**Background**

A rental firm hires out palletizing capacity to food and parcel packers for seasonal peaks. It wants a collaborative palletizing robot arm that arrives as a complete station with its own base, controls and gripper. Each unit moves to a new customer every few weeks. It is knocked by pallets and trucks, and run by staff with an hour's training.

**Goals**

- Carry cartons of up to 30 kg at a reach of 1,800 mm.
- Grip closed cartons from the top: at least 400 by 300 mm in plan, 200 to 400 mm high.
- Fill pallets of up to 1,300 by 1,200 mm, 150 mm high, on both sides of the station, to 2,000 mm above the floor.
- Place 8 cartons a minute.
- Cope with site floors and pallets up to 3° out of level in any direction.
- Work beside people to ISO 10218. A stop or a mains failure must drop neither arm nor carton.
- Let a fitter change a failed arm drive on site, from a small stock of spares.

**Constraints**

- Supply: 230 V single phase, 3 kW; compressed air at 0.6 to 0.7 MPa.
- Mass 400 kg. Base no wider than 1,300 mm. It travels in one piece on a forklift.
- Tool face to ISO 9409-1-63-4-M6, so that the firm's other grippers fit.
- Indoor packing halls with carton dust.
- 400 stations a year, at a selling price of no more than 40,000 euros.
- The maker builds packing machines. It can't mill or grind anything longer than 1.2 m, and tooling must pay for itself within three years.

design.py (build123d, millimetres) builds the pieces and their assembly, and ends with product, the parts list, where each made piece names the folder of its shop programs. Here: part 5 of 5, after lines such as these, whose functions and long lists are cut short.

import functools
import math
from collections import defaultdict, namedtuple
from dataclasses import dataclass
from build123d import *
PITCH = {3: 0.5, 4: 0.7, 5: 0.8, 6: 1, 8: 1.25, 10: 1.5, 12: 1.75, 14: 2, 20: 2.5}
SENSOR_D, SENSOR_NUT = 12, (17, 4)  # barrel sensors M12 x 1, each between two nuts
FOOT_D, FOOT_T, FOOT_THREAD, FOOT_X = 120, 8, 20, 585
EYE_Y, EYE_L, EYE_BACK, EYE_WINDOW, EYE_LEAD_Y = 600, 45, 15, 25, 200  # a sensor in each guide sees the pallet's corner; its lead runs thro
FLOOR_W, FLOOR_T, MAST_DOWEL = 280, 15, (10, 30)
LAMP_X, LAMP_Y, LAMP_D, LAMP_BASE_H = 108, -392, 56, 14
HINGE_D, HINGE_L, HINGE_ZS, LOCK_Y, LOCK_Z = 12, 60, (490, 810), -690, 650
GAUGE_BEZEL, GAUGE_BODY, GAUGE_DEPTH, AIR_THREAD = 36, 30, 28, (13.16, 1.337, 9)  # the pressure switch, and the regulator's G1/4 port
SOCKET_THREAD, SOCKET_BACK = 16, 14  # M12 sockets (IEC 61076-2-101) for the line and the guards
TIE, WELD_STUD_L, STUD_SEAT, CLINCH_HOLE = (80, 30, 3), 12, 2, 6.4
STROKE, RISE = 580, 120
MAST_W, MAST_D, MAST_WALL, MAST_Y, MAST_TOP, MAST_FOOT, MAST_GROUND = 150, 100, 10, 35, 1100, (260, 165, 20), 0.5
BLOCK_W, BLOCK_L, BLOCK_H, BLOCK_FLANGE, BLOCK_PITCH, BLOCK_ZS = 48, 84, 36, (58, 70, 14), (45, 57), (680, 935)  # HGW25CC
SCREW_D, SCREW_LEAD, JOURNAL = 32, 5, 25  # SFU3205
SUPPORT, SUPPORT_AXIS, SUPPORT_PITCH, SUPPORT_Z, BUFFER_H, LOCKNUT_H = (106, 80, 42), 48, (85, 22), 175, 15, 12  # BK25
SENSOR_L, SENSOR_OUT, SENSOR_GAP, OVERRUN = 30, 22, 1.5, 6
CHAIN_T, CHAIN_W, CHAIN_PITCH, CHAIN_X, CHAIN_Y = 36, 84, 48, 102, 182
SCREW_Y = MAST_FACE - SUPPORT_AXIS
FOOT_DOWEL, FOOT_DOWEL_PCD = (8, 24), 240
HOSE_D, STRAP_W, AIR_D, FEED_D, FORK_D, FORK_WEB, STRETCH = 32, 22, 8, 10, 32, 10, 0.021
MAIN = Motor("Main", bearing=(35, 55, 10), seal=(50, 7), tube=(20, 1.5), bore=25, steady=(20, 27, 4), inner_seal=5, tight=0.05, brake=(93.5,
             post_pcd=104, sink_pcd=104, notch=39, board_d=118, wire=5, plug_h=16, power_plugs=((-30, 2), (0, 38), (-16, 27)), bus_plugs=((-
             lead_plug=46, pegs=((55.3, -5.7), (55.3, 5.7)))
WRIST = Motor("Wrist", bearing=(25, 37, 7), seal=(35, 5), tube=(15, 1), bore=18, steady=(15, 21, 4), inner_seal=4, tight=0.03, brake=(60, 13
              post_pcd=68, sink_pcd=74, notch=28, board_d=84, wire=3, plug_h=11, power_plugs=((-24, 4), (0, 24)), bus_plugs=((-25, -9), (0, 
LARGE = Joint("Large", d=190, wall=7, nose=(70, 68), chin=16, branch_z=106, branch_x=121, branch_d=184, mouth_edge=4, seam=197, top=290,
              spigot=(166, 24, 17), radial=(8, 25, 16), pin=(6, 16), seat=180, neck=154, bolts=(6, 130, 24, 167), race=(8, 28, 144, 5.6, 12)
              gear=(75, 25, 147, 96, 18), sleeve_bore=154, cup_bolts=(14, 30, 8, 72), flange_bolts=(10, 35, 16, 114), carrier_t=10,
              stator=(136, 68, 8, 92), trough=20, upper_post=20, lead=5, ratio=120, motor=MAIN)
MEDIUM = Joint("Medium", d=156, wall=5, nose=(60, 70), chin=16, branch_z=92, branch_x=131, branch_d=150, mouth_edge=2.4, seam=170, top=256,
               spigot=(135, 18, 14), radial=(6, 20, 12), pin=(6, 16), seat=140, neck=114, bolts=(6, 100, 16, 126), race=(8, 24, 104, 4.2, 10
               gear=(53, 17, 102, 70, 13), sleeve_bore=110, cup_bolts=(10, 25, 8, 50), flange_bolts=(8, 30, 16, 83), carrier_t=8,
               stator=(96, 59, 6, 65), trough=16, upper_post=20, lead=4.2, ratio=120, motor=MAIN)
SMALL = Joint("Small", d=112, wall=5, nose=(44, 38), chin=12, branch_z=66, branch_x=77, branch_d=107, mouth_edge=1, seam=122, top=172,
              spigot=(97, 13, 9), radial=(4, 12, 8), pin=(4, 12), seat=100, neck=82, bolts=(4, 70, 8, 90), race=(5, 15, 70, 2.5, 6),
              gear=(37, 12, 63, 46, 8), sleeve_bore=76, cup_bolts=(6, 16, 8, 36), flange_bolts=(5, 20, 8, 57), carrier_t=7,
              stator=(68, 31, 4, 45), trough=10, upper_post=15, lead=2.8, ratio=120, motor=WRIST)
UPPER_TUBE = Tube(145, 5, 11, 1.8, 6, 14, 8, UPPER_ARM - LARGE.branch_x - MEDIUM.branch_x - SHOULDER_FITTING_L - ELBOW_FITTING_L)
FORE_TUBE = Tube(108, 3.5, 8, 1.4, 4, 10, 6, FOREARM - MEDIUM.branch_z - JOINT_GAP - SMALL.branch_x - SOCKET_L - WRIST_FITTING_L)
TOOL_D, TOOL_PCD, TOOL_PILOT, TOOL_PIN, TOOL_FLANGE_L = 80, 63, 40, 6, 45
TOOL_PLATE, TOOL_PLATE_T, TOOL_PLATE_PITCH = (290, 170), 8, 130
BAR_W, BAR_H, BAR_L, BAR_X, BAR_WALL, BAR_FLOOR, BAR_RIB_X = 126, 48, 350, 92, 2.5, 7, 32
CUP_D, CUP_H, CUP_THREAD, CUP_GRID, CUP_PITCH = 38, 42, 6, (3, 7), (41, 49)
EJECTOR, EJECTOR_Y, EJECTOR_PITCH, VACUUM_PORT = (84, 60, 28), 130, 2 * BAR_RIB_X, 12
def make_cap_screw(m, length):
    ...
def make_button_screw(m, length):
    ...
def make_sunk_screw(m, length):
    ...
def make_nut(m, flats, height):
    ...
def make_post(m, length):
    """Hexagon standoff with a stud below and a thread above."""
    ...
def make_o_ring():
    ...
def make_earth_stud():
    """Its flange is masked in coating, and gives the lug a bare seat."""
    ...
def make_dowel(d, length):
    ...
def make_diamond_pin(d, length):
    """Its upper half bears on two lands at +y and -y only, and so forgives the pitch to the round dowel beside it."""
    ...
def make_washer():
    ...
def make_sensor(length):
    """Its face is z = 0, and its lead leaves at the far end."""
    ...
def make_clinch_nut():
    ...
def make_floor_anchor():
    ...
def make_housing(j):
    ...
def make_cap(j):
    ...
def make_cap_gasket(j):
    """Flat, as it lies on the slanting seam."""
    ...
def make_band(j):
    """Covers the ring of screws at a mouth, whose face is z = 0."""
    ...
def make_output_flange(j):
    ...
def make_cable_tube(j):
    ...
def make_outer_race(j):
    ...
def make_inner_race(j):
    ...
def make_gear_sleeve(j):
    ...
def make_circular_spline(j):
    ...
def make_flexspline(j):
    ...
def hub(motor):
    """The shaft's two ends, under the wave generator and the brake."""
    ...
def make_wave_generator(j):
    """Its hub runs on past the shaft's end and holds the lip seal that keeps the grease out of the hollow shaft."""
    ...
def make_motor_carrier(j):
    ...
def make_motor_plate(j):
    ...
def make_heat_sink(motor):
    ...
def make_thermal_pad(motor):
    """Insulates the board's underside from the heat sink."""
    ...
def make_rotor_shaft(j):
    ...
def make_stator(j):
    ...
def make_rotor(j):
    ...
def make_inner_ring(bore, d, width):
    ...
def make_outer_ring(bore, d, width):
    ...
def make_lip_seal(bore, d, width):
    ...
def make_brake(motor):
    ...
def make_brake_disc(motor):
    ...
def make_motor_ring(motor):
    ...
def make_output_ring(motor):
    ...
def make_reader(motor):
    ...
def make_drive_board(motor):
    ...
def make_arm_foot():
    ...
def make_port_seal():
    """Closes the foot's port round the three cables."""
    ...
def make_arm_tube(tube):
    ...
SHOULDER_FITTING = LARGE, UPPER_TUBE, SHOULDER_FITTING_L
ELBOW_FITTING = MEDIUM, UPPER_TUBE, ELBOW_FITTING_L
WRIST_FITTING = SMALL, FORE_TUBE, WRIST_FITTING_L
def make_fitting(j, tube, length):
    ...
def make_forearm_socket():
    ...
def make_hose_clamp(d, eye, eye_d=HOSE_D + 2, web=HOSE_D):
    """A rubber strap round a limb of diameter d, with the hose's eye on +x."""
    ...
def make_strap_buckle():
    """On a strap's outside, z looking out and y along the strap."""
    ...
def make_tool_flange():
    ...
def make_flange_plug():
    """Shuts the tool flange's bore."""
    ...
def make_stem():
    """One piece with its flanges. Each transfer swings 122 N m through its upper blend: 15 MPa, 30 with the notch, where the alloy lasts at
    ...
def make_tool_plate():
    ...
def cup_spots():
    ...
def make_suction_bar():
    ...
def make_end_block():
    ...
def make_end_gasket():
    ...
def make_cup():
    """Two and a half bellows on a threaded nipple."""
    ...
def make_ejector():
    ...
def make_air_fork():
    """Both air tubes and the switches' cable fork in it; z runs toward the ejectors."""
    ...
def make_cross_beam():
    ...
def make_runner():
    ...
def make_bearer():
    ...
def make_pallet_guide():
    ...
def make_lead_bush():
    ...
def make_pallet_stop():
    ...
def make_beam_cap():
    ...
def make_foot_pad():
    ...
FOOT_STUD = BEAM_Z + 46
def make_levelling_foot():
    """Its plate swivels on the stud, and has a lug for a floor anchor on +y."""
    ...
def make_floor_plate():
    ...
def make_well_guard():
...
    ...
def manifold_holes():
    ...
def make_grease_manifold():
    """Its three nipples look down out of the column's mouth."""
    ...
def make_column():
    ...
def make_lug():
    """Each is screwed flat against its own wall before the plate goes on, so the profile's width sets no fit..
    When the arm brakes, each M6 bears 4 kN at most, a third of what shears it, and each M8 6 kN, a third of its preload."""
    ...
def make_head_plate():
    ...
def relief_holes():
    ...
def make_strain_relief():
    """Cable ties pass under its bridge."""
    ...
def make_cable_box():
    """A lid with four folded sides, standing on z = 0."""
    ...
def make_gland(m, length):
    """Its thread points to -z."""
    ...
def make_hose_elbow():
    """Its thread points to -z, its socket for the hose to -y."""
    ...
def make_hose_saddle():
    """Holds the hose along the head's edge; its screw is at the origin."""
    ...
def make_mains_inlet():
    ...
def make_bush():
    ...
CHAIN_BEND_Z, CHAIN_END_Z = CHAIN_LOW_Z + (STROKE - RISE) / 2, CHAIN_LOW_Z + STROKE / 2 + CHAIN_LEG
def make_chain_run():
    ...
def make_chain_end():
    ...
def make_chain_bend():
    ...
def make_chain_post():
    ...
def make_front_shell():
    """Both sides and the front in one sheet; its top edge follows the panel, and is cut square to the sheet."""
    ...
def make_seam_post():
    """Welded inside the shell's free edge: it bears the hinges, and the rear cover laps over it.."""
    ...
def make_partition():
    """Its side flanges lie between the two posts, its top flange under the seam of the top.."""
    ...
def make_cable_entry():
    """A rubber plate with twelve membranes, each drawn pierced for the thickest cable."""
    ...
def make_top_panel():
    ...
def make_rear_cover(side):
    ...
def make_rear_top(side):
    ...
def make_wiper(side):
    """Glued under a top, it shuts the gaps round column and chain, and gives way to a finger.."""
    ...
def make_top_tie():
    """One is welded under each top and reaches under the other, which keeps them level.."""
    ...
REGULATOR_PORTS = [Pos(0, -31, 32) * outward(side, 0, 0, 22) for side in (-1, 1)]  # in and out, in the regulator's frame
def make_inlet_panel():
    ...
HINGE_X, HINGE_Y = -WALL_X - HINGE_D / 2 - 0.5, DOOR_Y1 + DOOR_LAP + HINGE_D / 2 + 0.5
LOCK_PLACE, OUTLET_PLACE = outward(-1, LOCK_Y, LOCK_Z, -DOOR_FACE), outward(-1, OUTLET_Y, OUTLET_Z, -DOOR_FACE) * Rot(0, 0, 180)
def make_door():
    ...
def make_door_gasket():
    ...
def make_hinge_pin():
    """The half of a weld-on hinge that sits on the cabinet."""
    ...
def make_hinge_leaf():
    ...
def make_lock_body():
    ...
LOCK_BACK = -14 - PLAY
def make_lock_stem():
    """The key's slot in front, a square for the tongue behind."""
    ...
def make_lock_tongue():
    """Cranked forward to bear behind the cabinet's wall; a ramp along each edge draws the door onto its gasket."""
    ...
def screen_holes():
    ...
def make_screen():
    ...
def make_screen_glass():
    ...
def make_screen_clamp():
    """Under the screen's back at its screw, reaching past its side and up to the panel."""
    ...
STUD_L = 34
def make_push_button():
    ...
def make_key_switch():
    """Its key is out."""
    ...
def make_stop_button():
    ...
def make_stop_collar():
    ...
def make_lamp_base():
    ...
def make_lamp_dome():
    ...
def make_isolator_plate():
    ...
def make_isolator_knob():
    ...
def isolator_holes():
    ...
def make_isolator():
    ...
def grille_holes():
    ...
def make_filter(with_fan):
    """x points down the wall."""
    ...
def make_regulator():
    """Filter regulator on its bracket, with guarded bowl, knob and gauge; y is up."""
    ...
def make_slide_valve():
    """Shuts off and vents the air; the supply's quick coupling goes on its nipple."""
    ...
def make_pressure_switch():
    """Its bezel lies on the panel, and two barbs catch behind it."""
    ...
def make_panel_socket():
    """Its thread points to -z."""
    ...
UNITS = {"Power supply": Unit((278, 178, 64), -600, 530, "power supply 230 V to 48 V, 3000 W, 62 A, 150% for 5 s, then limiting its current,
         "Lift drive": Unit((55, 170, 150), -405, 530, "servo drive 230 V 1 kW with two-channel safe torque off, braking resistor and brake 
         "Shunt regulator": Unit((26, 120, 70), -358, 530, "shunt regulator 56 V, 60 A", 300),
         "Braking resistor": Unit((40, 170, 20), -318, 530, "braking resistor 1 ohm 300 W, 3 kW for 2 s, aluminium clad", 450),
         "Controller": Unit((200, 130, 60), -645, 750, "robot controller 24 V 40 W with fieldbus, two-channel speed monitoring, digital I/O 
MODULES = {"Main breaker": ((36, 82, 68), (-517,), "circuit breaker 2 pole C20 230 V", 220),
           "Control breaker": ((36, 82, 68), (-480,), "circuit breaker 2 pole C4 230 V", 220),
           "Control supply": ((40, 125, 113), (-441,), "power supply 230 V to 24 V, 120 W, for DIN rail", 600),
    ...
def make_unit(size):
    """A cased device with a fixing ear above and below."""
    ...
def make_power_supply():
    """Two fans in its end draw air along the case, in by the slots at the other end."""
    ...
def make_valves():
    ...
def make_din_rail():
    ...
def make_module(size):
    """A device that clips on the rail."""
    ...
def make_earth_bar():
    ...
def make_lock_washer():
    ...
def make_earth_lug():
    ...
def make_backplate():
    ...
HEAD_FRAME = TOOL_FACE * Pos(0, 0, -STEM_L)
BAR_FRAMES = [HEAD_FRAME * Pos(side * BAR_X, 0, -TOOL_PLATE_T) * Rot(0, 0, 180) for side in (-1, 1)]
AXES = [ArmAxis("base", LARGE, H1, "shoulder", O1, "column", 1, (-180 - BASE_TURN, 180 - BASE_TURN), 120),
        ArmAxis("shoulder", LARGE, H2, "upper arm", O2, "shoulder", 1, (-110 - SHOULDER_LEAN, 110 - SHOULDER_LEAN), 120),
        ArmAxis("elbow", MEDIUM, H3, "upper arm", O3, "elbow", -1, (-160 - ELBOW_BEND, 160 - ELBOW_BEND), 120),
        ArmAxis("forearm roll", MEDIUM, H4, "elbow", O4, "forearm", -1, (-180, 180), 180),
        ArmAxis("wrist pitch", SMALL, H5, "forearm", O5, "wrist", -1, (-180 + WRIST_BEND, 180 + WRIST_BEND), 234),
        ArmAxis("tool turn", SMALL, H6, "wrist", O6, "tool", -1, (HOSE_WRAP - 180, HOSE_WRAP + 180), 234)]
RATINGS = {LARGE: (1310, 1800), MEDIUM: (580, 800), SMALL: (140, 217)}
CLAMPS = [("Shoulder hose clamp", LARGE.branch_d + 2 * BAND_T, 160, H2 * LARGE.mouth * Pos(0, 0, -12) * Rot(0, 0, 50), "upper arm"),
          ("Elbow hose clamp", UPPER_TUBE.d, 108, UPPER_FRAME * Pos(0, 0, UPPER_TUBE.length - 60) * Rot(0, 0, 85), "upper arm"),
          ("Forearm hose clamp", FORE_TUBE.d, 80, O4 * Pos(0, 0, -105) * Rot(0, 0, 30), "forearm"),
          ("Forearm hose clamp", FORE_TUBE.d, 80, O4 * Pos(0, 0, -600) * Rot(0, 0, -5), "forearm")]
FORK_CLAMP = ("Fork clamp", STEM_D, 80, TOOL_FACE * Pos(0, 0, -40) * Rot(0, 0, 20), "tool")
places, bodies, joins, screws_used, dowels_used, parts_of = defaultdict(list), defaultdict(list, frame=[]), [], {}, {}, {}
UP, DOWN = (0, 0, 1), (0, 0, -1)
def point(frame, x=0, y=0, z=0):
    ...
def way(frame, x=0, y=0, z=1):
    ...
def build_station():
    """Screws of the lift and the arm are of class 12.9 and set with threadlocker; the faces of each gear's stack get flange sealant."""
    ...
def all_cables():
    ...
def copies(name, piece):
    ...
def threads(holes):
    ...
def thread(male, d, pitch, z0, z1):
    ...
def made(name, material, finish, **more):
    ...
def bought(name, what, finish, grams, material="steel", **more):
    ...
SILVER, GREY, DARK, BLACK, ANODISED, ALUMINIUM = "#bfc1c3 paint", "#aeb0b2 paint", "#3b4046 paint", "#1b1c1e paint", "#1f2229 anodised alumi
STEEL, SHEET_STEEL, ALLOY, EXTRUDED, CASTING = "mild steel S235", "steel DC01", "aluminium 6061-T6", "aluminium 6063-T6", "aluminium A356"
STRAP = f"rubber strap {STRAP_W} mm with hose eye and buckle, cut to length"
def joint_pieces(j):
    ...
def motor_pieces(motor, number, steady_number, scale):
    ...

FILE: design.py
def all_pieces():
    stud_thread, pieces = [thread(True, 22, 1, -STUD_L, 0)], {}
    for more in [
        *[made(name, STEEL, BLACK) for name in ("Deck", "Runner", "Cross beam", "Bearer", "Floor plate", "Pallet guide", "Pallet stop", "Foot pad", "Beam cap", "Well end", "Chain post", "Mast foot", "Mast")],
        *[made(name, SHEET_STEEL, GREY) for name in ("Front shell", "Top panel", "Right rear cover", "Left rear cover", "Right rear top", "Left rear top", "Top tie", "Door", "Inlet panel")],
        made("Well guard", SHEET_STEEL, BLACK), made("Partition", SHEET_STEEL, BLACK), made("Seam post", STEEL, GREY), made("Door gasket", "foam", "black rubber"),
        made("Left wiper", "rubber NBR", "black rubber"), made("Right wiper", "rubber NBR", "black rubber"), made("Motor bracket", ALLOY, ALUMINIUM),
        made("Backplate", "galvanised steel DX51D", "zinc steel"), made("Column", EXTRUDED, DARK), made("Head plate", STEEL, DARK), made("Head lug", ALLOY, ALUMINIUM),
        made("Carriage spacer", ALLOY, ALUMINIUM), made("Limit flag", SHEET_STEEL, "zinc steel"),
        made("Cable box", SHEET_STEEL, "#26282c paint"), made("Nut bracket", ALLOY, ALUMINIUM), made("Arm foot", CASTING, SILVER),
        *[made(name, EXTRUDED, ANODISED) for name in ("Upper arm tube", "Forearm tube")],
        *[made(name, ALLOY, ANODISED) for name in ("Shoulder fitting", "Elbow fitting", "Forearm socket", "Wrist fitting")],
        *[made(name, ALLOY, ALUMINIUM) for name in ("Tool flange", "Stem", "Tool plate")],
        made("Suction bar", EXTRUDED, ALUMINIUM), made("End block", ALLOY, "#2b45b8 anodised aluminium"), made("End gasket", "rubber NBR", "black rubber"),
        *map(joint_pieces, (LARGE, MEDIUM, SMALL)), motor_pieces(MAIN, 6907, 6704, 3.6), motor_pieces(WRIST, 6805, 6702, 1),
        bought("Floor anchor", "concrete screw anchor 12 x 100", "zinc steel", 35),
        bought("Levelling foot", "levelling foot 120 with anchor lug, M20 x 120", "zinc steel", 1450, threads=[thread(True, FOOT_THREAD, PITCH[FOOT_THREAD], 40, FOOT_STUD)]),
        {"Foot locknut": {"bought": "ISO4032 M20"}, "Tool dowel": {"bought": f"ISO2338 {TOOL_PIN}x{2 * TOOL_PIN}"},
         "Nut M6": {"bought": "ISO4032 M6"}, "Washer M8": {"bought": "ISO7089 M8"}, "Clinch nut": {"bought": "CLINCH M5"}, "Ejector seal": {"bought": f"ORING {VACUUM_PORT + 2}x2"}},
        bought("Earth stud", f"flanged earth stud M6 x {WELD_STUD_L}, for welding", "steel", 5, threads=[thread(True, 6, PITCH[6], STUD_SEAT, STUD_SEAT + WELD_STUD_L)]),
        bought("Earth bar", "earth bar with six terminals", "brass", 55, "brass"),
        bought("Port seal", "split cable seal 22 for three cables", "black rubber", 4, "rubber EPDM"), bought("Flange plug", "blanking plug 30", "black rubber", 9, "rubber EPDM"),
        bought("Strap buckle", STRAP, "stainless steel", 12),
        bought("Air fork", "Y connectors for two air tubes and a sensor cable, in one sleeve", "black plastic", 30, "PA6"),
        bought("Hose saddle", "conduit clip 32 with one-hole foot", "black plastic", 12, "PA6"), bought("Cable entry", "membrane cable entry plate for 12 cables", "black rubber", 28, "rubber EPDM"),
        *[bought(f"Diamond pin {d}x{length}", f"diamond locating pin {d} m6 x {length}, hardened and ground", "steel", round(d * d * length / 190)) for d, length in (MAST_DOWEL, FOOT_DOWEL)],
        bought("Grease manifold", "grease manifold with three nipples", "zinc steel", 110, threads=threads(manifold_holes())),
        bought("Guide rail", "linear guide HGR25 x 940 with HGW25CC carriages", "steel", 3020),
        bought("Guide carriage", "linear guide HGR25 x 940 with HGW25CC carriages", "steel", 590, threads=threads(carriage_holes())),
        bought("Ball screw", "ball screw SFU3205, ends machined", "steel", 4575,
               threads=[thread(True, JOURNAL, 1.5, SCREW_END_Z, SUPPORT_Z + 2), thread(True, JOURNAL, 1.5, SCREW_TOP_Z, SCREW_TOP_Z - LOCKNUT_H - 5)]),
        bought("Ball nut", "ball screw SFU3205, ends machined", "steel", 950),
        bought("Screw support", "support bearing BK25", "blackened steel", 1750), bought("Screw support ring", "support bearing BK25", "steel", 200),
        bought("Bearing locknut", "locknut M25 x 1.5 with locking screw", "blackened steel", 60, threads=[thread(False, JOURNAL, 1.5, 0, LOCKNUT_H)]),
        bought("Buffer", "ring buffer 50 x 34 x 15", "black rubber", 20, "rubber NBR"),
        bought("Lift motor", "AC servo motor 80 mm, 230 V 1 kW, 3.2 N m, with brake and absolute encoder", "black paint", 3000, "aluminium"),
        bought("Lift motor shaft", "AC servo motor 80 mm, 230 V 1 kW, 3.2 N m, with brake and absolute encoder", "steel", 1000),
        bought("Lift coupling", "fail-safe jaw coupling 40 x 66, keyed clamping hubs 19, 17 N m", "steel", 450, threads=threads(coupling_holes())),
        bought("Limit sensor", "inductive proximity sensor M12, 24 V, flush, 4 mm on steel, normally closed", "chrome", 15, "brass", threads=[thread(True, SENSOR_D, 1, -SENSOR_L, -2)]),
        bought("Pallet sensor", "photoelectric sensor M12, 24 V, background suppressed beyond 50 mm", "chrome", 22, "brass", threads=[thread(True, SENSOR_D, 1, -EYE_L, -2)]),
        bought("Sensor nut", "sensor nut M12 x 1", "chrome", 4, "brass", threads=[thread(False, SENSOR_D, 1, 0, SENSOR_NUT[1])]),
        bought("Sensor angle", "slotted mounting angle for M12 sensors", "stainless steel", 28), bought("Lead bush", "push-in grommet 14 / 4", "black rubber", 2, "rubber EPDM"),
        bought("Strain relief", "cable tie bar with two M4 threads", "black plastic", 4, "PA6-GF30", threads=threads(relief_holes())),
        *[bought(f"Cable chain {part}", "energy chain 25 x 70, R75, with end brackets", "black plastic", grams, "PA6-GF30") for part, grams in (("run", 750), ("bend", 300), ("end", 300))],
        bought("Cable bush", "rubber grommet 24 / 20", "black rubber", 2, "rubber EPDM"),
        bought("Gland M20", "cable gland M20 x 1.5", "black plastic", 10, "PA6", threads=[thread(True, 20, 1.5, -9, 0)]),
        bought("Hose elbow", "conduit elbow M32 x 1.5", "black plastic", 50, "PA6", threads=[thread(True, 32, 1.5, -9, 0)]),
        bought("Mains inlet", "mains inlet connector M20, 3 pole, 230 V 20 A", "black plastic", 20, "PA6 V0", threads=[thread(True, 20, 1.5, -14, 0)]),
        *[bought(f"{name} socket", f"panel socket M12, {poles} pole, 24 V", "black plastic", 12, "PA6", threads=[thread(True, SOCKET_THREAD, 1.5, -SOCKET_BACK, 0)])
          for name, poles in (("Line", 12), ("Guard", 8))],
        *[bought(f"Gland nut M{m}", f"gland locknut M{m} x 1.5", "black plastic", 3, "PA6", threads=[thread(False, m, 1.5, 0, 4)]) for m in (SOCKET_THREAD, 20, 32)],
        *[bought(f"Standoff M{m}x{length}", f"hexagon spacer M{m} x {length}, male-female", "zinc steel", round(m * m * length / 55),
                 threads=[thread(True, m, PITCH[m], -2 * m, 0), thread(False, m, PITCH[m], length, length - 3 * m)]) for m, length in ((4, 45), (4, 20), (3, 15))],
        *[bought(name, unit.rating, "zinc steel", unit.grams, "aluminium") for name, unit in UNITS.items()],
        *[bought(name, rating, "#d8c21c plastic" if "Safety" in name else "light grey plastic", grams, "PA6 V0") for name, (_, _, rating, grams) in MODULES.items()],
        bought("DIN rail", "top-hat rail 35 x 7.5", "zinc steel", 85),
        bought("Lock washer", "serrated lock washer DIN 6798 A, M6", "zinc steel", 0.4), bought("Earth lug", "ring lug M6 for 4 mm2", "copper", 2, "copper"),
        bought("Air regulator", "filter regulator G1/4 with gauge and bracket", "#2c2e32 plastic", 300, "aluminium",
               threads=[{**thread(False, *AIR_THREAD[:2], 0, 0), "from": point(REGULATOR_PORTS[0]), "to": point(REGULATOR_PORTS[0], z=-AIR_THREAD[2] - 2)}]),
        bought("Slide valve", "hand slide valve G1/4 with coupling nipple", "#1597a8 anodised aluminium", 50, "aluminium", threads=[thread(True, *AIR_THREAD[:2], -AIR_THREAD[2], 0)]),
        bought("Solenoid valves", "two solenoid valves 24 V 3 W on a manifold, the one for suction normally open", "light grey plastic", 320, "aluminium"),
        bought("Panel nut", "panel nut M22 x 1", "zinc steel", 8, threads=[thread(False, 22, 1, 0, 4)]),
        bought("Pressure switch", "digital pressure switch 24 V, 1 MPa, lit display, with snap-in panel frame", "#7ff0b0 plastic", 35, "PC"),
        bought("Key switch", "key switch 22 mm, two make contacts, spring return, 24 V", "chrome", 55, "zinc", threads=stud_thread),
        bought("Push button", "stainless push button 22 mm, two make contacts, 24 V", "stainless steel", 35, threads=stud_thread),
        bought("Stop button", "emergency stop button 22 mm, two break contacts, 24 V", "#c8201c plastic", 55, "PA6", threads=stud_thread),
        bought("Stop collar", "emergency stop legend ring 60", "#e6d21e plastic", 4, "PC"),
        bought("Lamp base", f"LED dome lamp {LAMP_D} mm, green, 24 V 2 W", "#2c3a30 plastic", 60, "PC", threads=stud_thread),
        bought("Lamp dome", f"LED dome lamp {LAMP_D} mm, green, 24 V 2 W", "#7dffa8 plastic", 25, "PC"),
        bought("Isolator", "load break switch 2 pole 230 V 32 A, door mounted", "dark grey plastic", 200, "PA6 V0", threads=threads(isolator_holes())),
        bought("Isolator plate", "isolator handle 64 x 64, lockable", "#dca018 plastic", 40, "PC"), bought("Isolator knob", "isolator handle 64 x 64, lockable", "#c0202a plastic", 15, "PC"),
        bought("Filter fan", "filter fan 148 x 148, 24 V 6 W", "#c4c6cc plastic", 450, "ABS V0", threads=threads(grille_holes())),
        bought("Outlet filter", "outlet filter 148 x 148", "#c4c6cc plastic", 200, "ABS V0", threads=threads(grille_holes())),
        bought("Touchscreen", "touchscreen 15 inch, 24 V 20 W", "#202220 plastic", 2600, "aluminium", threads=threads(screen_holes())),
        bought("Touchscreen glass", "touchscreen 15 inch, 24 V 20 W", "#e2d2d0 plastic", 250, "glass"),
        bought("Screen clamp", "panel clamp for the touchscreen", "zinc steel", 25),
        bought("Hinge pin", "weld-on hinge 60", GREY, 45), bought("Hinge leaf", "weld-on hinge 60", GREY, 40),
        bought("Lock body", "quarter-turn cam lock 22", "chrome", 35, "zinc", threads=[thread(True, 22, 1, -14, 0)]),
        bought("Lock stem", "quarter-turn cam lock 22", "chrome", 13, "zinc", threads=[thread(False, 4, PITCH[4], LOCK_BACK - 2.8, LOCK_BACK + 8)]),
        bought("Lock tongue", "cranked tongue for a cam lock", "zinc steel", 14),
        *[bought(name, STRAP, "black rubber", round(d * 0.5), "rubber EPDM") for name, d, *_ in [*CLAMPS, FORK_CLAMP]],
        bought("Ejector", "vacuum ejector with non-return valve, blow-off and vacuum switch 24 V, 0.5 MPa, 180 L/min", "#c9cacc plastic", 220, "aluminium"),
        bought("Suction cup", "bellows suction cup 38 with flow valve, M6 nipple and sealing ring", "#1b6fd8 plastic", 14, "aluminium", threads=[thread(True, CUP_THREAD, PITCH[CUP_THREAD], -BAR_FLOOR, 0)]),
    ]:
        pieces.update(more)
    standards = {"Cap": "ISO4762", "Button": "ISO7380", "Countersunk": "ISO10642"}
    plated = {name: {"finish": "zinc steel"} for name in ("Countersunk screw M6x20", "Cap screw M10x35")}  # zinc flake on those that show on column and foot
    return {**pieces, **{name: {"bought": f"{standards[kind]} M{m}x{length}", **plated.get(name, {})} for name, (kind, m, length) in screws_used.items()},
            **{name: {"bought": f"ISO2338 {d}x{length}"} for name, (d, length) in dowels_used.items()}}


def arm_joints():
    for axis in AXES:
        ends = (axis.driven, axis.body)[::axis.moving]
        line = {"at": point(axis.housing, z=axis.j.branch_z), "axis": way(axis.housing)}
        yield {"name": axis.name, "type": "hinge", "on": ends[0], "moves": ends[1], **line, "range": list(axis.range)}
        yield {"name": axis.name + " rotor", "type": "hinge", "on": axis.body, "moves": axis.name + " rotor", **line}


if __name__ == "__main__":
    order = build_station()
    assembly = Compound(children=[
        *copies("Deck", make_deck()),  # Deck
        *copies("Runner", make_runner()),  # Runner
        *copies("Well end", make_well_end()),  # Well end
        *copies("Cross beam", make_cross_beam()),  # Cross beam
        *copies("Bearer", make_bearer()),  # Bearer
        *copies("Floor plate", make_floor_plate()),  # Floor plate
        *copies("Pallet guide", make_pallet_guide()),  # Pallet guide
        *copies("Pallet stop", make_pallet_stop()),  # Pallet stop
        *copies("Foot pad", make_foot_pad()),  # Foot pad
        *copies("Beam cap", make_beam_cap()),  # Beam cap
        *copies("Chain post", make_chain_post()),  # Chain post
        *copies("Partition", make_partition()),  # Partition
        *copies("Earth stud", make_earth_stud()),  # Earth stud
        *copies("Lock washer", make_lock_washer()),  # Lock washer
        *copies("Earth lug", make_earth_lug()),  # Earth lug
        *copies("Nut M6", make_nut(6, 10, 5.2)),  # Nut M6
        *copies("Foot locknut", make_nut(FOOT_THREAD, 30, 18)),  # Foot locknut
        *copies("Levelling foot", make_levelling_foot()),  # Levelling foot
        *copies("Pallet sensor", make_sensor(EYE_L)),  # Pallet sensor
        *copies("Sensor nut", make_nut(SENSOR_D, *SENSOR_NUT)),  # Sensor nut
        *copies("Lead bush", make_lead_bush()),  # Lead bush
        *copies("Mast foot", make_mast_foot()),  # Mast foot
        *copies("Mast", make_mast()),  # Mast
        *copies("Guide rail", make_rail()),  # Guide rail
        *copies("Guide carriage", make_carriage()),  # Guide carriage
        *copies("Ball screw", make_ball_screw()),  # Ball screw
        *copies("Ball nut", make_ball_nut()),  # Ball nut
        *copies("Nut bracket", make_nut_bracket()),  # Nut bracket
        *copies("Limit flag", make_limit_flag()),  # Limit flag
        *copies("Buffer", make_buffer()),  # Buffer
        *copies("Screw support", make_support()),  # Screw support
        *copies("Screw support ring", make_support_ring()),  # Screw support ring
        *copies("Bearing locknut", make_nut(JOURNAL, 35, LOCKNUT_H)),  # Bearing locknut
        *copies("Sensor angle", make_sensor_angle()),  # Sensor angle
        *copies("Limit sensor", make_sensor(SENSOR_L)),  # Limit sensor
        *copies("Motor bracket", make_motor_bracket()),  # Motor bracket
        *copies("Lift motor", make_servo()),  # Lift motor
        *copies("Lift motor shaft", make_servo_shaft()),  # Lift motor shaft
        *copies("Lift coupling", make_coupling()),  # Lift coupling
        *copies("Well guard", make_well_guard()),  # Well guard
        *copies("Column", make_column()),  # Column
        *copies("Washer M8", make_washer()),  # Washer M8
        *copies("Carriage spacer", make_carriage_spacer()),  # Carriage spacer
        *copies("Grease manifold", make_grease_manifold()),  # Grease manifold
        *copies("Cable chain run", make_chain_run()),  # Cable chain run
        *copies("Cable chain bend", make_chain_bend()),  # Cable chain bend
        *copies("Cable chain end", make_chain_end()),  # Cable chain end
        *copies("Head plate", make_head_plate()),  # Head plate
        *copies("Head lug", make_lug()),  # Head lug
        *copies("Hose saddle", make_hose_saddle()),  # Hose saddle
        *copies("Arm foot", make_arm_foot()),  # Arm foot
        *copies("Port seal", make_port_seal()),  # Port seal
        *copies("Standoff M4x45", make_post(4, 45)),  # Standoff M4x45
        *copies("Cable box", make_cable_box()),  # Cable box
        *copies("Hose elbow", make_hose_elbow()),  # Hose elbow
        *copies("Gland nut M32", make_nut(32, 36, 4)),  # Gland nut M32
        *copies("Cable bush", make_bush()),  # Cable bush
        *copies("Strain relief", make_strain_relief()),  # Strain relief
        *copies("Large housing", make_housing(LARGE)),  # Large housing
        *copies("Large cap gasket", make_cap_gasket(LARGE)),  # Large cap gasket
        *copies("Large motor carrier", make_motor_carrier(LARGE)),  # Large motor carrier
        *copies("Main bearing outer ring", make_outer_ring(*MAIN.bearing)),  # Main bearing outer ring
        *copies("Main bearing inner ring", make_inner_ring(*MAIN.bearing)),  # Main bearing inner ring
        *copies("Large rotor shaft", make_rotor_shaft(LARGE)),  # Large rotor shaft
        *copies("Large stator", make_stator(LARGE)),  # Large stator
        *copies("Large rotor", make_rotor(LARGE)),  # Large rotor
        *copies("Large motor plate", make_motor_plate(LARGE)),  # Large motor plate
        *copies("Main lip seal", make_lip_seal(MAIN.bearing[0], *MAIN.seal)),  # Main lip seal
        *copies("Main brake", make_brake(MAIN)),  # Main brake
        *copies("Main brake disc", make_brake_disc(MAIN)),  # Main brake disc
        *copies("Large wave generator", make_wave_generator(LARGE)),  # Large wave generator
        *copies("Main inner seal", make_lip_seal(MAIN.tube[0], hub(MAIN), MAIN.inner_seal)),  # Main inner seal
        *copies("Main motor encoder ring", make_motor_ring(MAIN)),  # Main motor encoder ring
        *copies("Main encoder reader", make_reader(MAIN)),  # Main encoder reader
        *copies("Large circular spline", make_circular_spline(LARGE)),  # Large circular spline
        *copies("Large flexspline", make_flexspline(LARGE)),  # Large flexspline
        *copies("Large gear sleeve", make_gear_sleeve(LARGE)),  # Large gear sleeve
        *copies("Large outer race", make_outer_race(LARGE)),  # Large outer race
        *copies("Large inner race", make_inner_race(LARGE)),  # Large inner race
        *copies("Large output flange", make_output_flange(LARGE)),  # Large output flange
        *copies("Large cable tube", make_cable_tube(LARGE)),  # Large cable tube
        *copies("Main output encoder ring", make_output_ring(MAIN)),  # Main output encoder ring
        *copies("Main tube bearing outer ring", make_outer_ring(*MAIN.steady)),  # Main tube bearing outer ring
        *copies("Main tube bearing inner ring", make_inner_ring(*MAIN.steady)),  # Main tube bearing inner ring
        *copies("Main heat sink", make_heat_sink(MAIN)),  # Main heat sink
        *copies("Main thermal pad", make_thermal_pad(MAIN)),  # Main thermal pad
        *copies("Main drive board", make_drive_board(MAIN)),  # Main drive board
        *copies("Standoff M4x20", make_post(4, 20)),  # Standoff M4x20
        *copies("Large band", make_band(LARGE)),  # Large band
        *copies("Upper arm tube", make_arm_tube(UPPER_TUBE)),  # Upper arm tube
        *copies("Shoulder fitting", make_fitting(*SHOULDER_FITTING)),  # Shoulder fitting
        *copies("Elbow fitting", make_fitting(*ELBOW_FITTING)),  # Elbow fitting
        *copies("Medium housing", make_housing(MEDIUM)),  # Medium housing
        *copies("Medium cap gasket", make_cap_gasket(MEDIUM)),  # Medium cap gasket
        *copies("Medium motor carrier", make_motor_carrier(MEDIUM)),  # Medium motor carrier
        *copies("Medium rotor shaft", make_rotor_shaft(MEDIUM)),  # Medium rotor shaft
        *copies("Medium stator", make_stator(MEDIUM)),  # Medium stator
        *copies("Medium rotor", make_rotor(MEDIUM)),  # Medium rotor
        *copies("Medium motor plate", make_motor_plate(MEDIUM)),  # Medium motor plate
        *copies("Medium brake", make_brake(MAIN)),  # Medium brake
        *copies("Medium brake disc", make_brake_disc(MAIN)),  # Medium brake disc
        *copies("Medium wave generator", make_wave_generator(MEDIUM)),  # Medium wave generator
        *copies("Medium circular spline", make_circular_spline(MEDIUM)),  # Medium circular spline
        *copies("Medium flexspline", make_flexspline(MEDIUM)),  # Medium flexspline
        *copies("Medium gear sleeve", make_gear_sleeve(MEDIUM)),  # Medium gear sleeve
        *copies("Medium outer race", make_outer_race(MEDIUM)),  # Medium outer race
        *copies("Medium inner race", make_inner_race(MEDIUM)),  # Medium inner race
        *copies("Medium output flange", make_output_flange(MEDIUM)),  # Medium output flange
        *copies("Medium cable tube", make_cable_tube(MEDIUM)),  # Medium cable tube
        *copies("Medium band", make_band(MEDIUM)),  # Medium band
        *copies("Forearm tube", make_arm_tube(FORE_TUBE)),  # Forearm tube
        *copies("Wrist fitting", make_fitting(*WRIST_FITTING)),  # Wrist fitting
        *copies("Forearm socket", make_forearm_socket()),  # Forearm socket
        *copies("Small housing", make_housing(SMALL)),  # Small housing
        *copies("Small cap gasket", make_cap_gasket(SMALL)),  # Small cap gasket
        *copies("Small motor carrier", make_motor_carrier(SMALL)),  # Small motor carrier
        *copies("Wrist bearing outer ring", make_outer_ring(*WRIST.bearing)),  # Wrist bearing outer ring
        *copies("Wrist bearing inner ring", make_inner_ring(*WRIST.bearing)),  # Wrist bearing inner ring
        *copies("Small rotor shaft", make_rotor_shaft(SMALL)),  # Small rotor shaft
        *copies("Small stator", make_stator(SMALL)),  # Small stator
        *copies("Small rotor", make_rotor(SMALL)),  # Small rotor
        *copies("Small motor plate", make_motor_plate(SMALL)),  # Small motor plate
        *copies("Wrist lip seal", make_lip_seal(WRIST.bearing[0], *WRIST.seal)),  # Wrist lip seal
        *copies("Wrist brake", make_brake(WRIST)),  # Wrist brake
        *copies("Wrist brake disc", make_brake_disc(WRIST)),  # Wrist brake disc
        *copies("Small wave generator", make_wave_generator(SMALL)),  # Small wave generator
        *copies("Wrist inner seal", make_lip_seal(WRIST.tube[0], hub(WRIST), WRIST.inner_seal)),  # Wrist inner seal
        *copies("Wrist motor encoder ring", make_motor_ring(WRIST)),  # Wrist motor encoder ring
        *copies("Wrist encoder reader", make_reader(WRIST)),  # Wrist encoder reader
        *copies("Small circular spline", make_circular_spline(SMALL)),  # Small circular spline
        *copies("Small flexspline", make_flexspline(SMALL)),  # Small flexspline
        *copies("Small gear sleeve", make_gear_sleeve(SMALL)),  # Small gear sleeve
        *copies("Small outer race", make_outer_race(SMALL)),  # Small outer race
        *copies("Small inner race", make_inner_race(SMALL)),  # Small inner race
        *copies("Small output flange", make_output_flange(SMALL)),  # Small output flange
        *copies("Small cable tube", make_cable_tube(SMALL)),  # Small cable tube
        *copies("Wrist output encoder ring", make_output_ring(WRIST)),  # Wrist output encoder ring
        *copies("Wrist tube bearing outer ring", make_outer_ring(*WRIST.steady)),  # Wrist tube bearing outer ring
        *copies("Wrist tube bearing inner ring", make_inner_ring(*WRIST.steady)),  # Wrist tube bearing inner ring
        *copies("Wrist heat sink", make_heat_sink(WRIST)),  # Wrist heat sink
        *copies("Wrist thermal pad", make_thermal_pad(WRIST)),  # Wrist thermal pad
        *copies("Wrist drive board", make_drive_board(WRIST)),  # Wrist drive board
        *copies("Standoff M3x15", make_post(3, 15)),  # Standoff M3x15
        *copies("Small band", make_band(SMALL)),  # Small band
        *copies("Tool flange", make_tool_flange()),  # Tool flange
        *copies("Large cap", make_cap(LARGE)),  # Large cap
        *copies("Medium cap", make_cap(MEDIUM)),  # Medium cap
        *copies("Small cap", make_cap(SMALL)),  # Small cap
        *copies("Tool dowel", make_dowel(TOOL_PIN, 2 * TOOL_PIN)),  # Tool dowel
        *copies("Flange plug", make_flange_plug()),  # Flange plug
        *copies("Stem", make_stem()),  # Stem
        *copies("Tool plate", make_tool_plate()),  # Tool plate
        *copies("Suction bar", make_suction_bar()),  # Suction bar
        *copies("End gasket", make_end_gasket()),  # End gasket
        *copies("End block", make_end_block()),  # End block
        *copies("Ejector seal", make_o_ring()),  # Ejector seal
        *copies("Ejector", make_ejector()),  # Ejector
        *copies("Suction cup", make_cup()),  # Suction cup
        *copies("Shoulder hose clamp", make_hose_clamp(*CLAMPS[0][1:3])),  # Shoulder hose clamp
        *copies("Strap buckle", make_strap_buckle()),  # Strap buckle
        *copies("Elbow hose clamp", make_hose_clamp(*CLAMPS[1][1:3])),  # Elbow hose clamp
        *copies("Forearm hose clamp", make_hose_clamp(*CLAMPS[2][1:3])),  # Forearm hose clamp
        *copies("Fork clamp", make_hose_clamp(*FORK_CLAMP[1:3], FORK_D * (1 - STRETCH), FORK_WEB)),  # Fork clamp
        *copies("Air fork", make_air_fork()),  # Air fork
        *copies("Cable entry", make_cable_entry()),  # Cable entry
        *copies("Backplate", make_backplate()),  # Backplate
        *copies("Power supply", make_power_supply()),  # Power supply
        *copies("Lift drive", make_unit(UNITS["Lift drive"].size)),  # Lift drive
        *copies("Shunt regulator", make_unit(UNITS["Shunt regulator"].size)),  # Shunt regulator
        *copies("Braking resistor", make_unit(UNITS["Braking resistor"].size)),  # Braking resistor
        *copies("Controller", make_unit(UNITS["Controller"].size)),  # Controller
        *copies("DIN rail", make_din_rail()),  # DIN rail
        *copies("Main breaker", make_module(MODULES["Main breaker"][0])),  # Main breaker
        *copies("Control breaker", make_module(MODULES["Control breaker"][0])),  # Control breaker
        *copies("Control supply", make_module(MODULES["Control supply"][0])),  # Control supply
        *copies("Safety relay", make_module(MODULES["Safety relay"][0])),  # Safety relay
        *copies("Brake breaker", make_module(MODULES["Brake breaker"][0])),  # Brake breaker
        *copies("Arm breaker", make_module(MODULES["Arm breaker"][0])),  # Arm breaker
        *copies("Contactor", make_module(MODULES["Contactor"][0])),  # Contactor
        *copies("Earth bar", make_earth_bar()),  # Earth bar

        *copies("Front shell", make_front_shell()),  # Front shell
        *copies("Clinch nut", make_clinch_nut()),  # Clinch nut
        *copies("Seam post", make_seam_post()),  # Seam post
        *copies("Top panel", make_top_panel()),  # Top panel
        *copies("Door", make_door()),  # Door
        *copies("Hinge leaf", make_hinge_leaf()),  # Hinge leaf
        *copies("Hinge pin", make_hinge_pin()),  # Hinge pin
        *copies("Door gasket", make_door_gasket()),  # Door gasket
        *copies("Lock body", make_lock_body()),  # Lock body
        *copies("Lock stem", make_lock_stem()),  # Lock stem
        *copies("Panel nut", make_nut(22, 26, 4)),  # Panel nut
        *copies("Lock tongue", make_lock_tongue()),  # Lock tongue
        *copies("Outlet filter", make_filter(False)),  # Outlet filter
        *copies("Touchscreen", make_screen()),  # Touchscreen
        *copies("Touchscreen glass", make_screen_glass()),  # Touchscreen glass
        *copies("Screen clamp", make_screen_clamp()),  # Screen clamp
        *copies("Stop collar", make_stop_collar()),  # Stop collar
        *copies("Stop button", make_stop_button()),  # Stop button
        *copies("Key switch", make_key_switch()),  # Key switch
        *copies("Push button", make_push_button()),  # Push button
        *copies("Lamp base", make_lamp_base()),  # Lamp base
        *copies("Lamp dome", make_lamp_dome()),  # Lamp dome
        *copies("Isolator", make_isolator()),  # Isolator
        *copies("Isolator plate", make_isolator_plate()),  # Isolator plate
        *copies("Isolator knob", make_isolator_knob()),  # Isolator knob
        *copies("Filter fan", make_filter(True)),  # Filter fan
        *copies("Left rear cover", make_rear_cover(-1)),  # Left rear cover
        *copies("Left rear top", make_rear_top(-1)),  # Left rear top
        *copies("Top tie", make_top_tie()),  # Top tie
        *copies("Left wiper", make_wiper(-1)),  # Left wiper
        *copies("Right rear cover", make_rear_cover(1)),  # Right rear cover
        *copies("Right rear top", make_rear_top(1)),  # Right rear top
        *copies("Right wiper", make_wiper(1)),  # Right wiper
        *copies("Inlet panel", make_inlet_panel()),  # Inlet panel
        *copies("Air regulator", make_regulator()),  # Air regulator
        *copies("Slide valve", make_slide_valve()),  # Slide valve
        *copies("Solenoid valves", make_valves()),  # Solenoid valves
        *copies("Pressure switch", make_pressure_switch()),  # Pressure switch
        *copies("Line socket", make_panel_socket()),  # Line socket
        *copies("Guard socket", make_panel_socket()),  # Guard socket
        *copies("Gland nut M16", make_nut(SOCKET_THREAD, 20, 4)),  # Gland nut M16
        *copies("Mains inlet", make_mains_inlet()),  # Mains inlet
        *copies("Gland nut M20", make_nut(20, 24, 4)),  # Gland nut M20
        *copies("Gland M20", make_gland(20, 22)),  # Gland M20
        *copies("Floor anchor", make_floor_anchor()),  # Floor anchor
        *copies("Dowel 4x12", make_dowel(4, 12)),  # Dowel 4x12
        *copies("Dowel 4x20", make_dowel(4, 20)),  # Dowel 4x20
        *copies("Dowel 6x16", make_dowel(6, 16)),  # Dowel 6x16
        *copies("Dowel 8x24", make_dowel(8, 24)),  # Dowel 8x24
        *copies("Dowel 10x30", make_dowel(10, 30)),  # Dowel 10x30
        *copies("Diamond pin 8x24", make_diamond_pin(*FOOT_DOWEL)),  # Diamond pin 8x24
        *copies("Diamond pin 10x30", make_diamond_pin(*MAST_DOWEL)),  # Diamond pin 10x30
        *copies("Button screw M3x8", make_button_screw(3, 8)),  # Button screw M3x8
        *copies("Button screw M4x6", make_button_screw(4, 6)),  # Button screw M4x6
        *copies("Button screw M4x8", make_button_screw(4, 8)),  # Button screw M4x8
        *copies("Button screw M4x10", make_button_screw(4, 10)),  # Button screw M4x10
        *copies("Button screw M4x12", make_button_screw(4, 12)),  # Button screw M4x12
        *copies("Button screw M5x10", make_button_screw(5, 10)),  # Button screw M5x10
        *copies("Button screw M5x12", make_button_screw(5, 12)),  # Button screw M5x12
        *copies("Button screw M6x14", make_button_screw(6, 14)),  # Button screw M6x14
        *copies("Cap screw M3x12", make_cap_screw(3, 12)),  # Cap screw M3x12
        *copies("Cap screw M3x16", make_cap_screw(3, 16)),  # Cap screw M3x16
        *copies("Cap screw M3x25", make_cap_screw(3, 25)),  # Cap screw M3x25
        *copies("Cap screw M4x10", make_cap_screw(4, 10)),  # Cap screw M4x10
        *copies("Cap screw M4x16", make_cap_screw(4, 16)),  # Cap screw M4x16
        *copies("Cap screw M4x20", make_cap_screw(4, 20)),  # Cap screw M4x20
        *copies("Cap screw M4x30", make_cap_screw(4, 30)),  # Cap screw M4x30
        *copies("Cap screw M4x35", make_cap_screw(4, 35)),  # Cap screw M4x35
        *copies("Cap screw M4x70", make_cap_screw(4, 70)),  # Cap screw M4x70
        *copies("Cap screw M5x14", make_cap_screw(5, 14)),  # Cap screw M5x14
        *copies("Cap screw M5x16", make_cap_screw(5, 16)),  # Cap screw M5x16
        *copies("Cap screw M5x20", make_cap_screw(5, 20)),  # Cap screw M5x20
        *copies("Cap screw M6x16", make_cap_screw(6, 16)),  # Cap screw M6x16
        *copies("Cap screw M6x18", make_cap_screw(6, 18)),  # Cap screw M6x18
        *copies("Cap screw M6x20", make_cap_screw(6, 20)),  # Cap screw M6x20
        *copies("Cap screw M6x100", make_cap_screw(6, 100)),  # Cap screw M6x100
        *copies("Cap screw M6x130", make_cap_screw(6, 130)),  # Cap screw M6x130
        *copies("Cap screw M8x25", make_cap_screw(8, 25)),  # Cap screw M8x25
        *copies("Cap screw M8x30", make_cap_screw(8, 30)),  # Cap screw M8x30
        *copies("Cap screw M10x25", make_cap_screw(10, 25)),  # Cap screw M10x25
        *copies("Cap screw M10x35", make_cap_screw(10, 35)),  # Cap screw M10x35
        *copies("Cap screw M10x70", make_cap_screw(10, 70)),  # Cap screw M10x70
        *copies("Cap screw M12x35", make_cap_screw(12, 35)),  # Cap screw M12x35
        *copies("Cap screw M14x30", make_cap_screw(14, 30)),  # Cap screw M14x30
        *copies("Countersunk screw M4x10", make_sunk_screw(4, 10)),  # Countersunk screw M4x10
        *copies("Countersunk screw M4x12", make_sunk_screw(4, 12)),  # Countersunk screw M4x12
        *copies("Countersunk screw M5x16", make_sunk_screw(5, 16)),  # Countersunk screw M5x16
        *copies("Countersunk screw M6x14", make_sunk_screw(6, 14)),  # Countersunk screw M6x14
        *copies("Countersunk screw M6x20", make_sunk_screw(6, 20)),  # Countersunk screw M6x20
        *copies("Countersunk screw M8x25", make_sunk_screw(8, 25)),  # Countersunk screw M8x25
        *copies("Countersunk screw M8x100", make_sunk_screw(8, 100)),  # Countersunk screw M8x100
    ])

    product = {
        "name": "Collaborative palletizer, 30 kg, on a lifting column",
        "yearly": 400,
        "pieces": all_pieces(),
        "bodies": bodies,
        "joins": joins,
        "joints": [
            {"name": "lift", "type": "slide", "on": "frame", "moves": "column", "at": [0, MAST_Y, BLOCK_ZS[0]], "axis": UP, "range": [RISE - STROKE, RISE]},
            {"name": "lift screw", "type": "hinge", "on": "frame", "moves": "lift screw", "at": [0, SCREW_Y, SUPPORT_Z], "axis": UP},
            {"name": "chain bend", "type": "slide", "on": "frame", "moves": "chain bend", "at": [CHAIN_X, CHAIN_Y, CHAIN_BEND_Z], "axis": UP, "range": [(RISE - STROKE) / 2, RISE / 2]},
            *arm_joints(),
            {"name": "door", "type": "hinge", "on": "frame", "moves": "door", "at": [HINGE_X, HINGE_Y, HINGE_ZS[0]], "axis": DOWN, "range": [0, 180], "after": {"lock": 90}, "holds_by": "hand"},
            {"name": "lock", "type": "hinge", "on": "door", "moves": "lock", "at": point(LOCK_PLACE), "axis": way(LOCK_PLACE), "range": [0, 90],
             "holds_by": ["Lock stem-1", "Lock body-1"]},  # its stops and its friction spring are inside it
        ],
        "stops": [{"joint": "lift", "at": RISE - STROKE, "between": ["Ball nut-1", "Buffer-1"]}, {"joint": "lift", "at": RISE, "between": ["Ball nut-1", "Buffer-2"]},
                  {"joint": "door", "at": 0, "between": ["Door-1", "Door gasket-1"]}],
        "couples": [
            {"follows": "lift screw", "drive": "lift", "ratio": -360 / SCREW_LEAD, "between": ["Ball screw-1", "Ball nut-1"], "unit": True},
            {"follows": "chain bend", "drive": "lift", "ratio": 0.5, "between": ["Cable chain bend-1", "Cable chain run-1"]},
            *[{"follows": axis.name + " rotor", "drive": axis.name, "ratio": axis.moving * axis.j.ratio, "unit": True,
               "between": [parts_of[axis.name]["generator"], parts_of[axis.name]["flexspline"]]} for axis in AXES],
        ],
        # At full stretch with 30 kg under the head the shoulder holds 1170 N m, 0.89 of its rated torque; 630 N m of its peak are left for speeding up.
        # The elbow then holds 480 N m, and the lift 1800 N.
        "drives": [
            {"joint": "lift", "by": ["Lift motor-1", "Lift motor shaft-1"], "rated": 3400, "peak": 9000, "speed": 100, "brake": True},
            *[{"joint": axis.name, "by": [parts_of[axis.name]["stator"], parts_of[axis.name]["rotor"]], "rated": RATINGS[axis.j][0], "peak": RATINGS[axis.j][1],
               "speed": axis.speed, "brake": True} for axis in AXES],
        ],
        "tools": [{"on": "Tool plate-1", "at": point(HEAD_FRAME, z=-TOOL_PLATE_T - BAR_H - CUP_H), "payload_kg": 30}],  # the carton, at the cups' lips
        "stands": False, "mounted": [f"{piece}-{k}" for piece in ("Floor anchor", "Levelling foot") for k in (1, 2, 3, 4)],  # anchored, against the arm's own braking
        # 230 V, 20 A: mains inlet, isolator, then two breakers. The main one (C20) feeds the 48 V supply and the lift drive, the control breaker (C4)
        #   the 24 V supply. The earth core ends on its own bolt in the backplate, and from the earth bar beside it a wire goes to a stud
        #   on the deck, the shell, the door, both rear covers and the inlet panel. The lift motor is earthed by its own cable.
        # 48 V, 62 A, 93 A for 5 s (power supply), through the arm breaker (C40) and both contactors: two 6 mm2 cores run up the chain and through each hollow
        #   joint from board to board. The wrist's 2.5 mm2 cores start at a 15 A fuse on the forearm roll's board. Behind the contactors the shunt regulator
        #   holds the rail under 56 V, with the braking resistor. The controller plans moves within 2600 W (55 A for the arm, 1 s at most over 45 A).
        #   Each board drives its own motor by three cores (6, 4 and 1.5 mm2) and reads both its encoders (3.3 V, SSI). At peak torque the motors draw 53 A (large),
        #   32 A (medium) and 13 A (small), r.m.s.; the Main board bears 55 A, the Wrist board 15 A. At full speed they induce 80 V at most; the bridges bear 100 V.
        # 48 V, 2 A (brake breaker), in the four-core control cable beside the bus pair: AUX feeds the boards' logic and stays on; SAFE runs through the second pole
        #   of both contactors and alone feeds the gate drivers and the six brake coils. Each board switches its own brake, and holds it open at half voltage.
        # 24 V, 5 A (control supply): controller, safety relay, touchscreen, fan, and 0.3 A at each guard socket. The controller's outputs drive the two lamps and
        #   the two valves; its inputs read the start and pause buttons, the lift's two limit sensors, the air's pressure switch, a pallet sensor in each bay and,
        #   through the hose, the ejectors' vacuum switches
        # Lift drive, 230 V, 1 kW: one cable for the motor and its brake, one for its encoder, and the bus from the controller.
        # Stop: the safety relay reads two channels each from the stop button and from the three guard sockets: a further stop button or a gate outside the sweep,
        #   and a laser scanner or light curtain for each bay, which stand on the site. An empty socket is a stop. A scanner's warning field slows the tool to
        #   250 mm/s, and its inner field stops it before a person is in reach; the controller checks the speed on both encoders of each joint, and trips the relay.
        #   The relay gives the drives 0.5 s to brake, then each of its channels drops one contactor and one torque-off input of the lift drive; the mirror
        #   contacts bar a restart if one has stuck, and the third button is its reset. Either contactor takes the motors' rail and SAFE away, so that the bridges
        #   go dead and the spring brakes close whatever the firmware does. The suction valve is open without current, so that the carton is not dropped.
        #   Nothing bridges the contactors: a brake can open only with the motors' rail on, and does so once its motor has taken the load. To free a person,
        #   the key switch and the third button, both held, let the relay pass over the scanners, and the drives move the axis picked on the screen at 50 mm/s.
        #   Without mains the arm is swung aside on the base joint, which carries no weight: its brake's plug, under the cap, takes a 48 V battery.
        # Air, 0.65 MPa: regulator, valves, and two tubes through chain and hose to both ejectors. The 10 mm suction tube leaves them 0.55 MPa at full flow.
        "cables": all_cables(),
        "order": order,
        "show": [
            {"move": {"shoulder": 12, "elbow": 2, "wrist pitch": 14, "lift": -400}, "seconds": 1.5},
            {"move": {"shoulder": -10, "elbow": 8, "wrist pitch": -2, "lift": 0}, "seconds": 1.2},
            {"move": {"base": -95, "tool turn": 90}, "seconds": 1.5},
            {"move": {"shoulder": 8, "elbow": 14, "wrist pitch": 22, "lift": -450}, "seconds": 1.5},
            {"move": {"shoulder": -10, "elbow": 0, "wrist pitch": -10, "lift": -200, "forearm roll": 25}, "seconds": 1},
            {"move": {"base": 0, "shoulder": 0, "elbow": 0, "forearm roll": 0, "wrist pitch": 0, "tool turn": 0, "lift": 0}, "seconds": 1.5},
        ],
        "spec": {"size": [1300, None, None], "grams": 400000, "volts": 230, "watts": 3000,
                 # the bars hold a vacuum, 0.8 bar under the air outside
                 "flows": [{"of": "air", "bar": 0.8, "in": point(frame * cup_spots()[0], z=CUP_H / 2), "out": point(frame, 0, EJECTOR_Y, 5), "bore": 3} for frame in BAR_FRAMES]},
    }
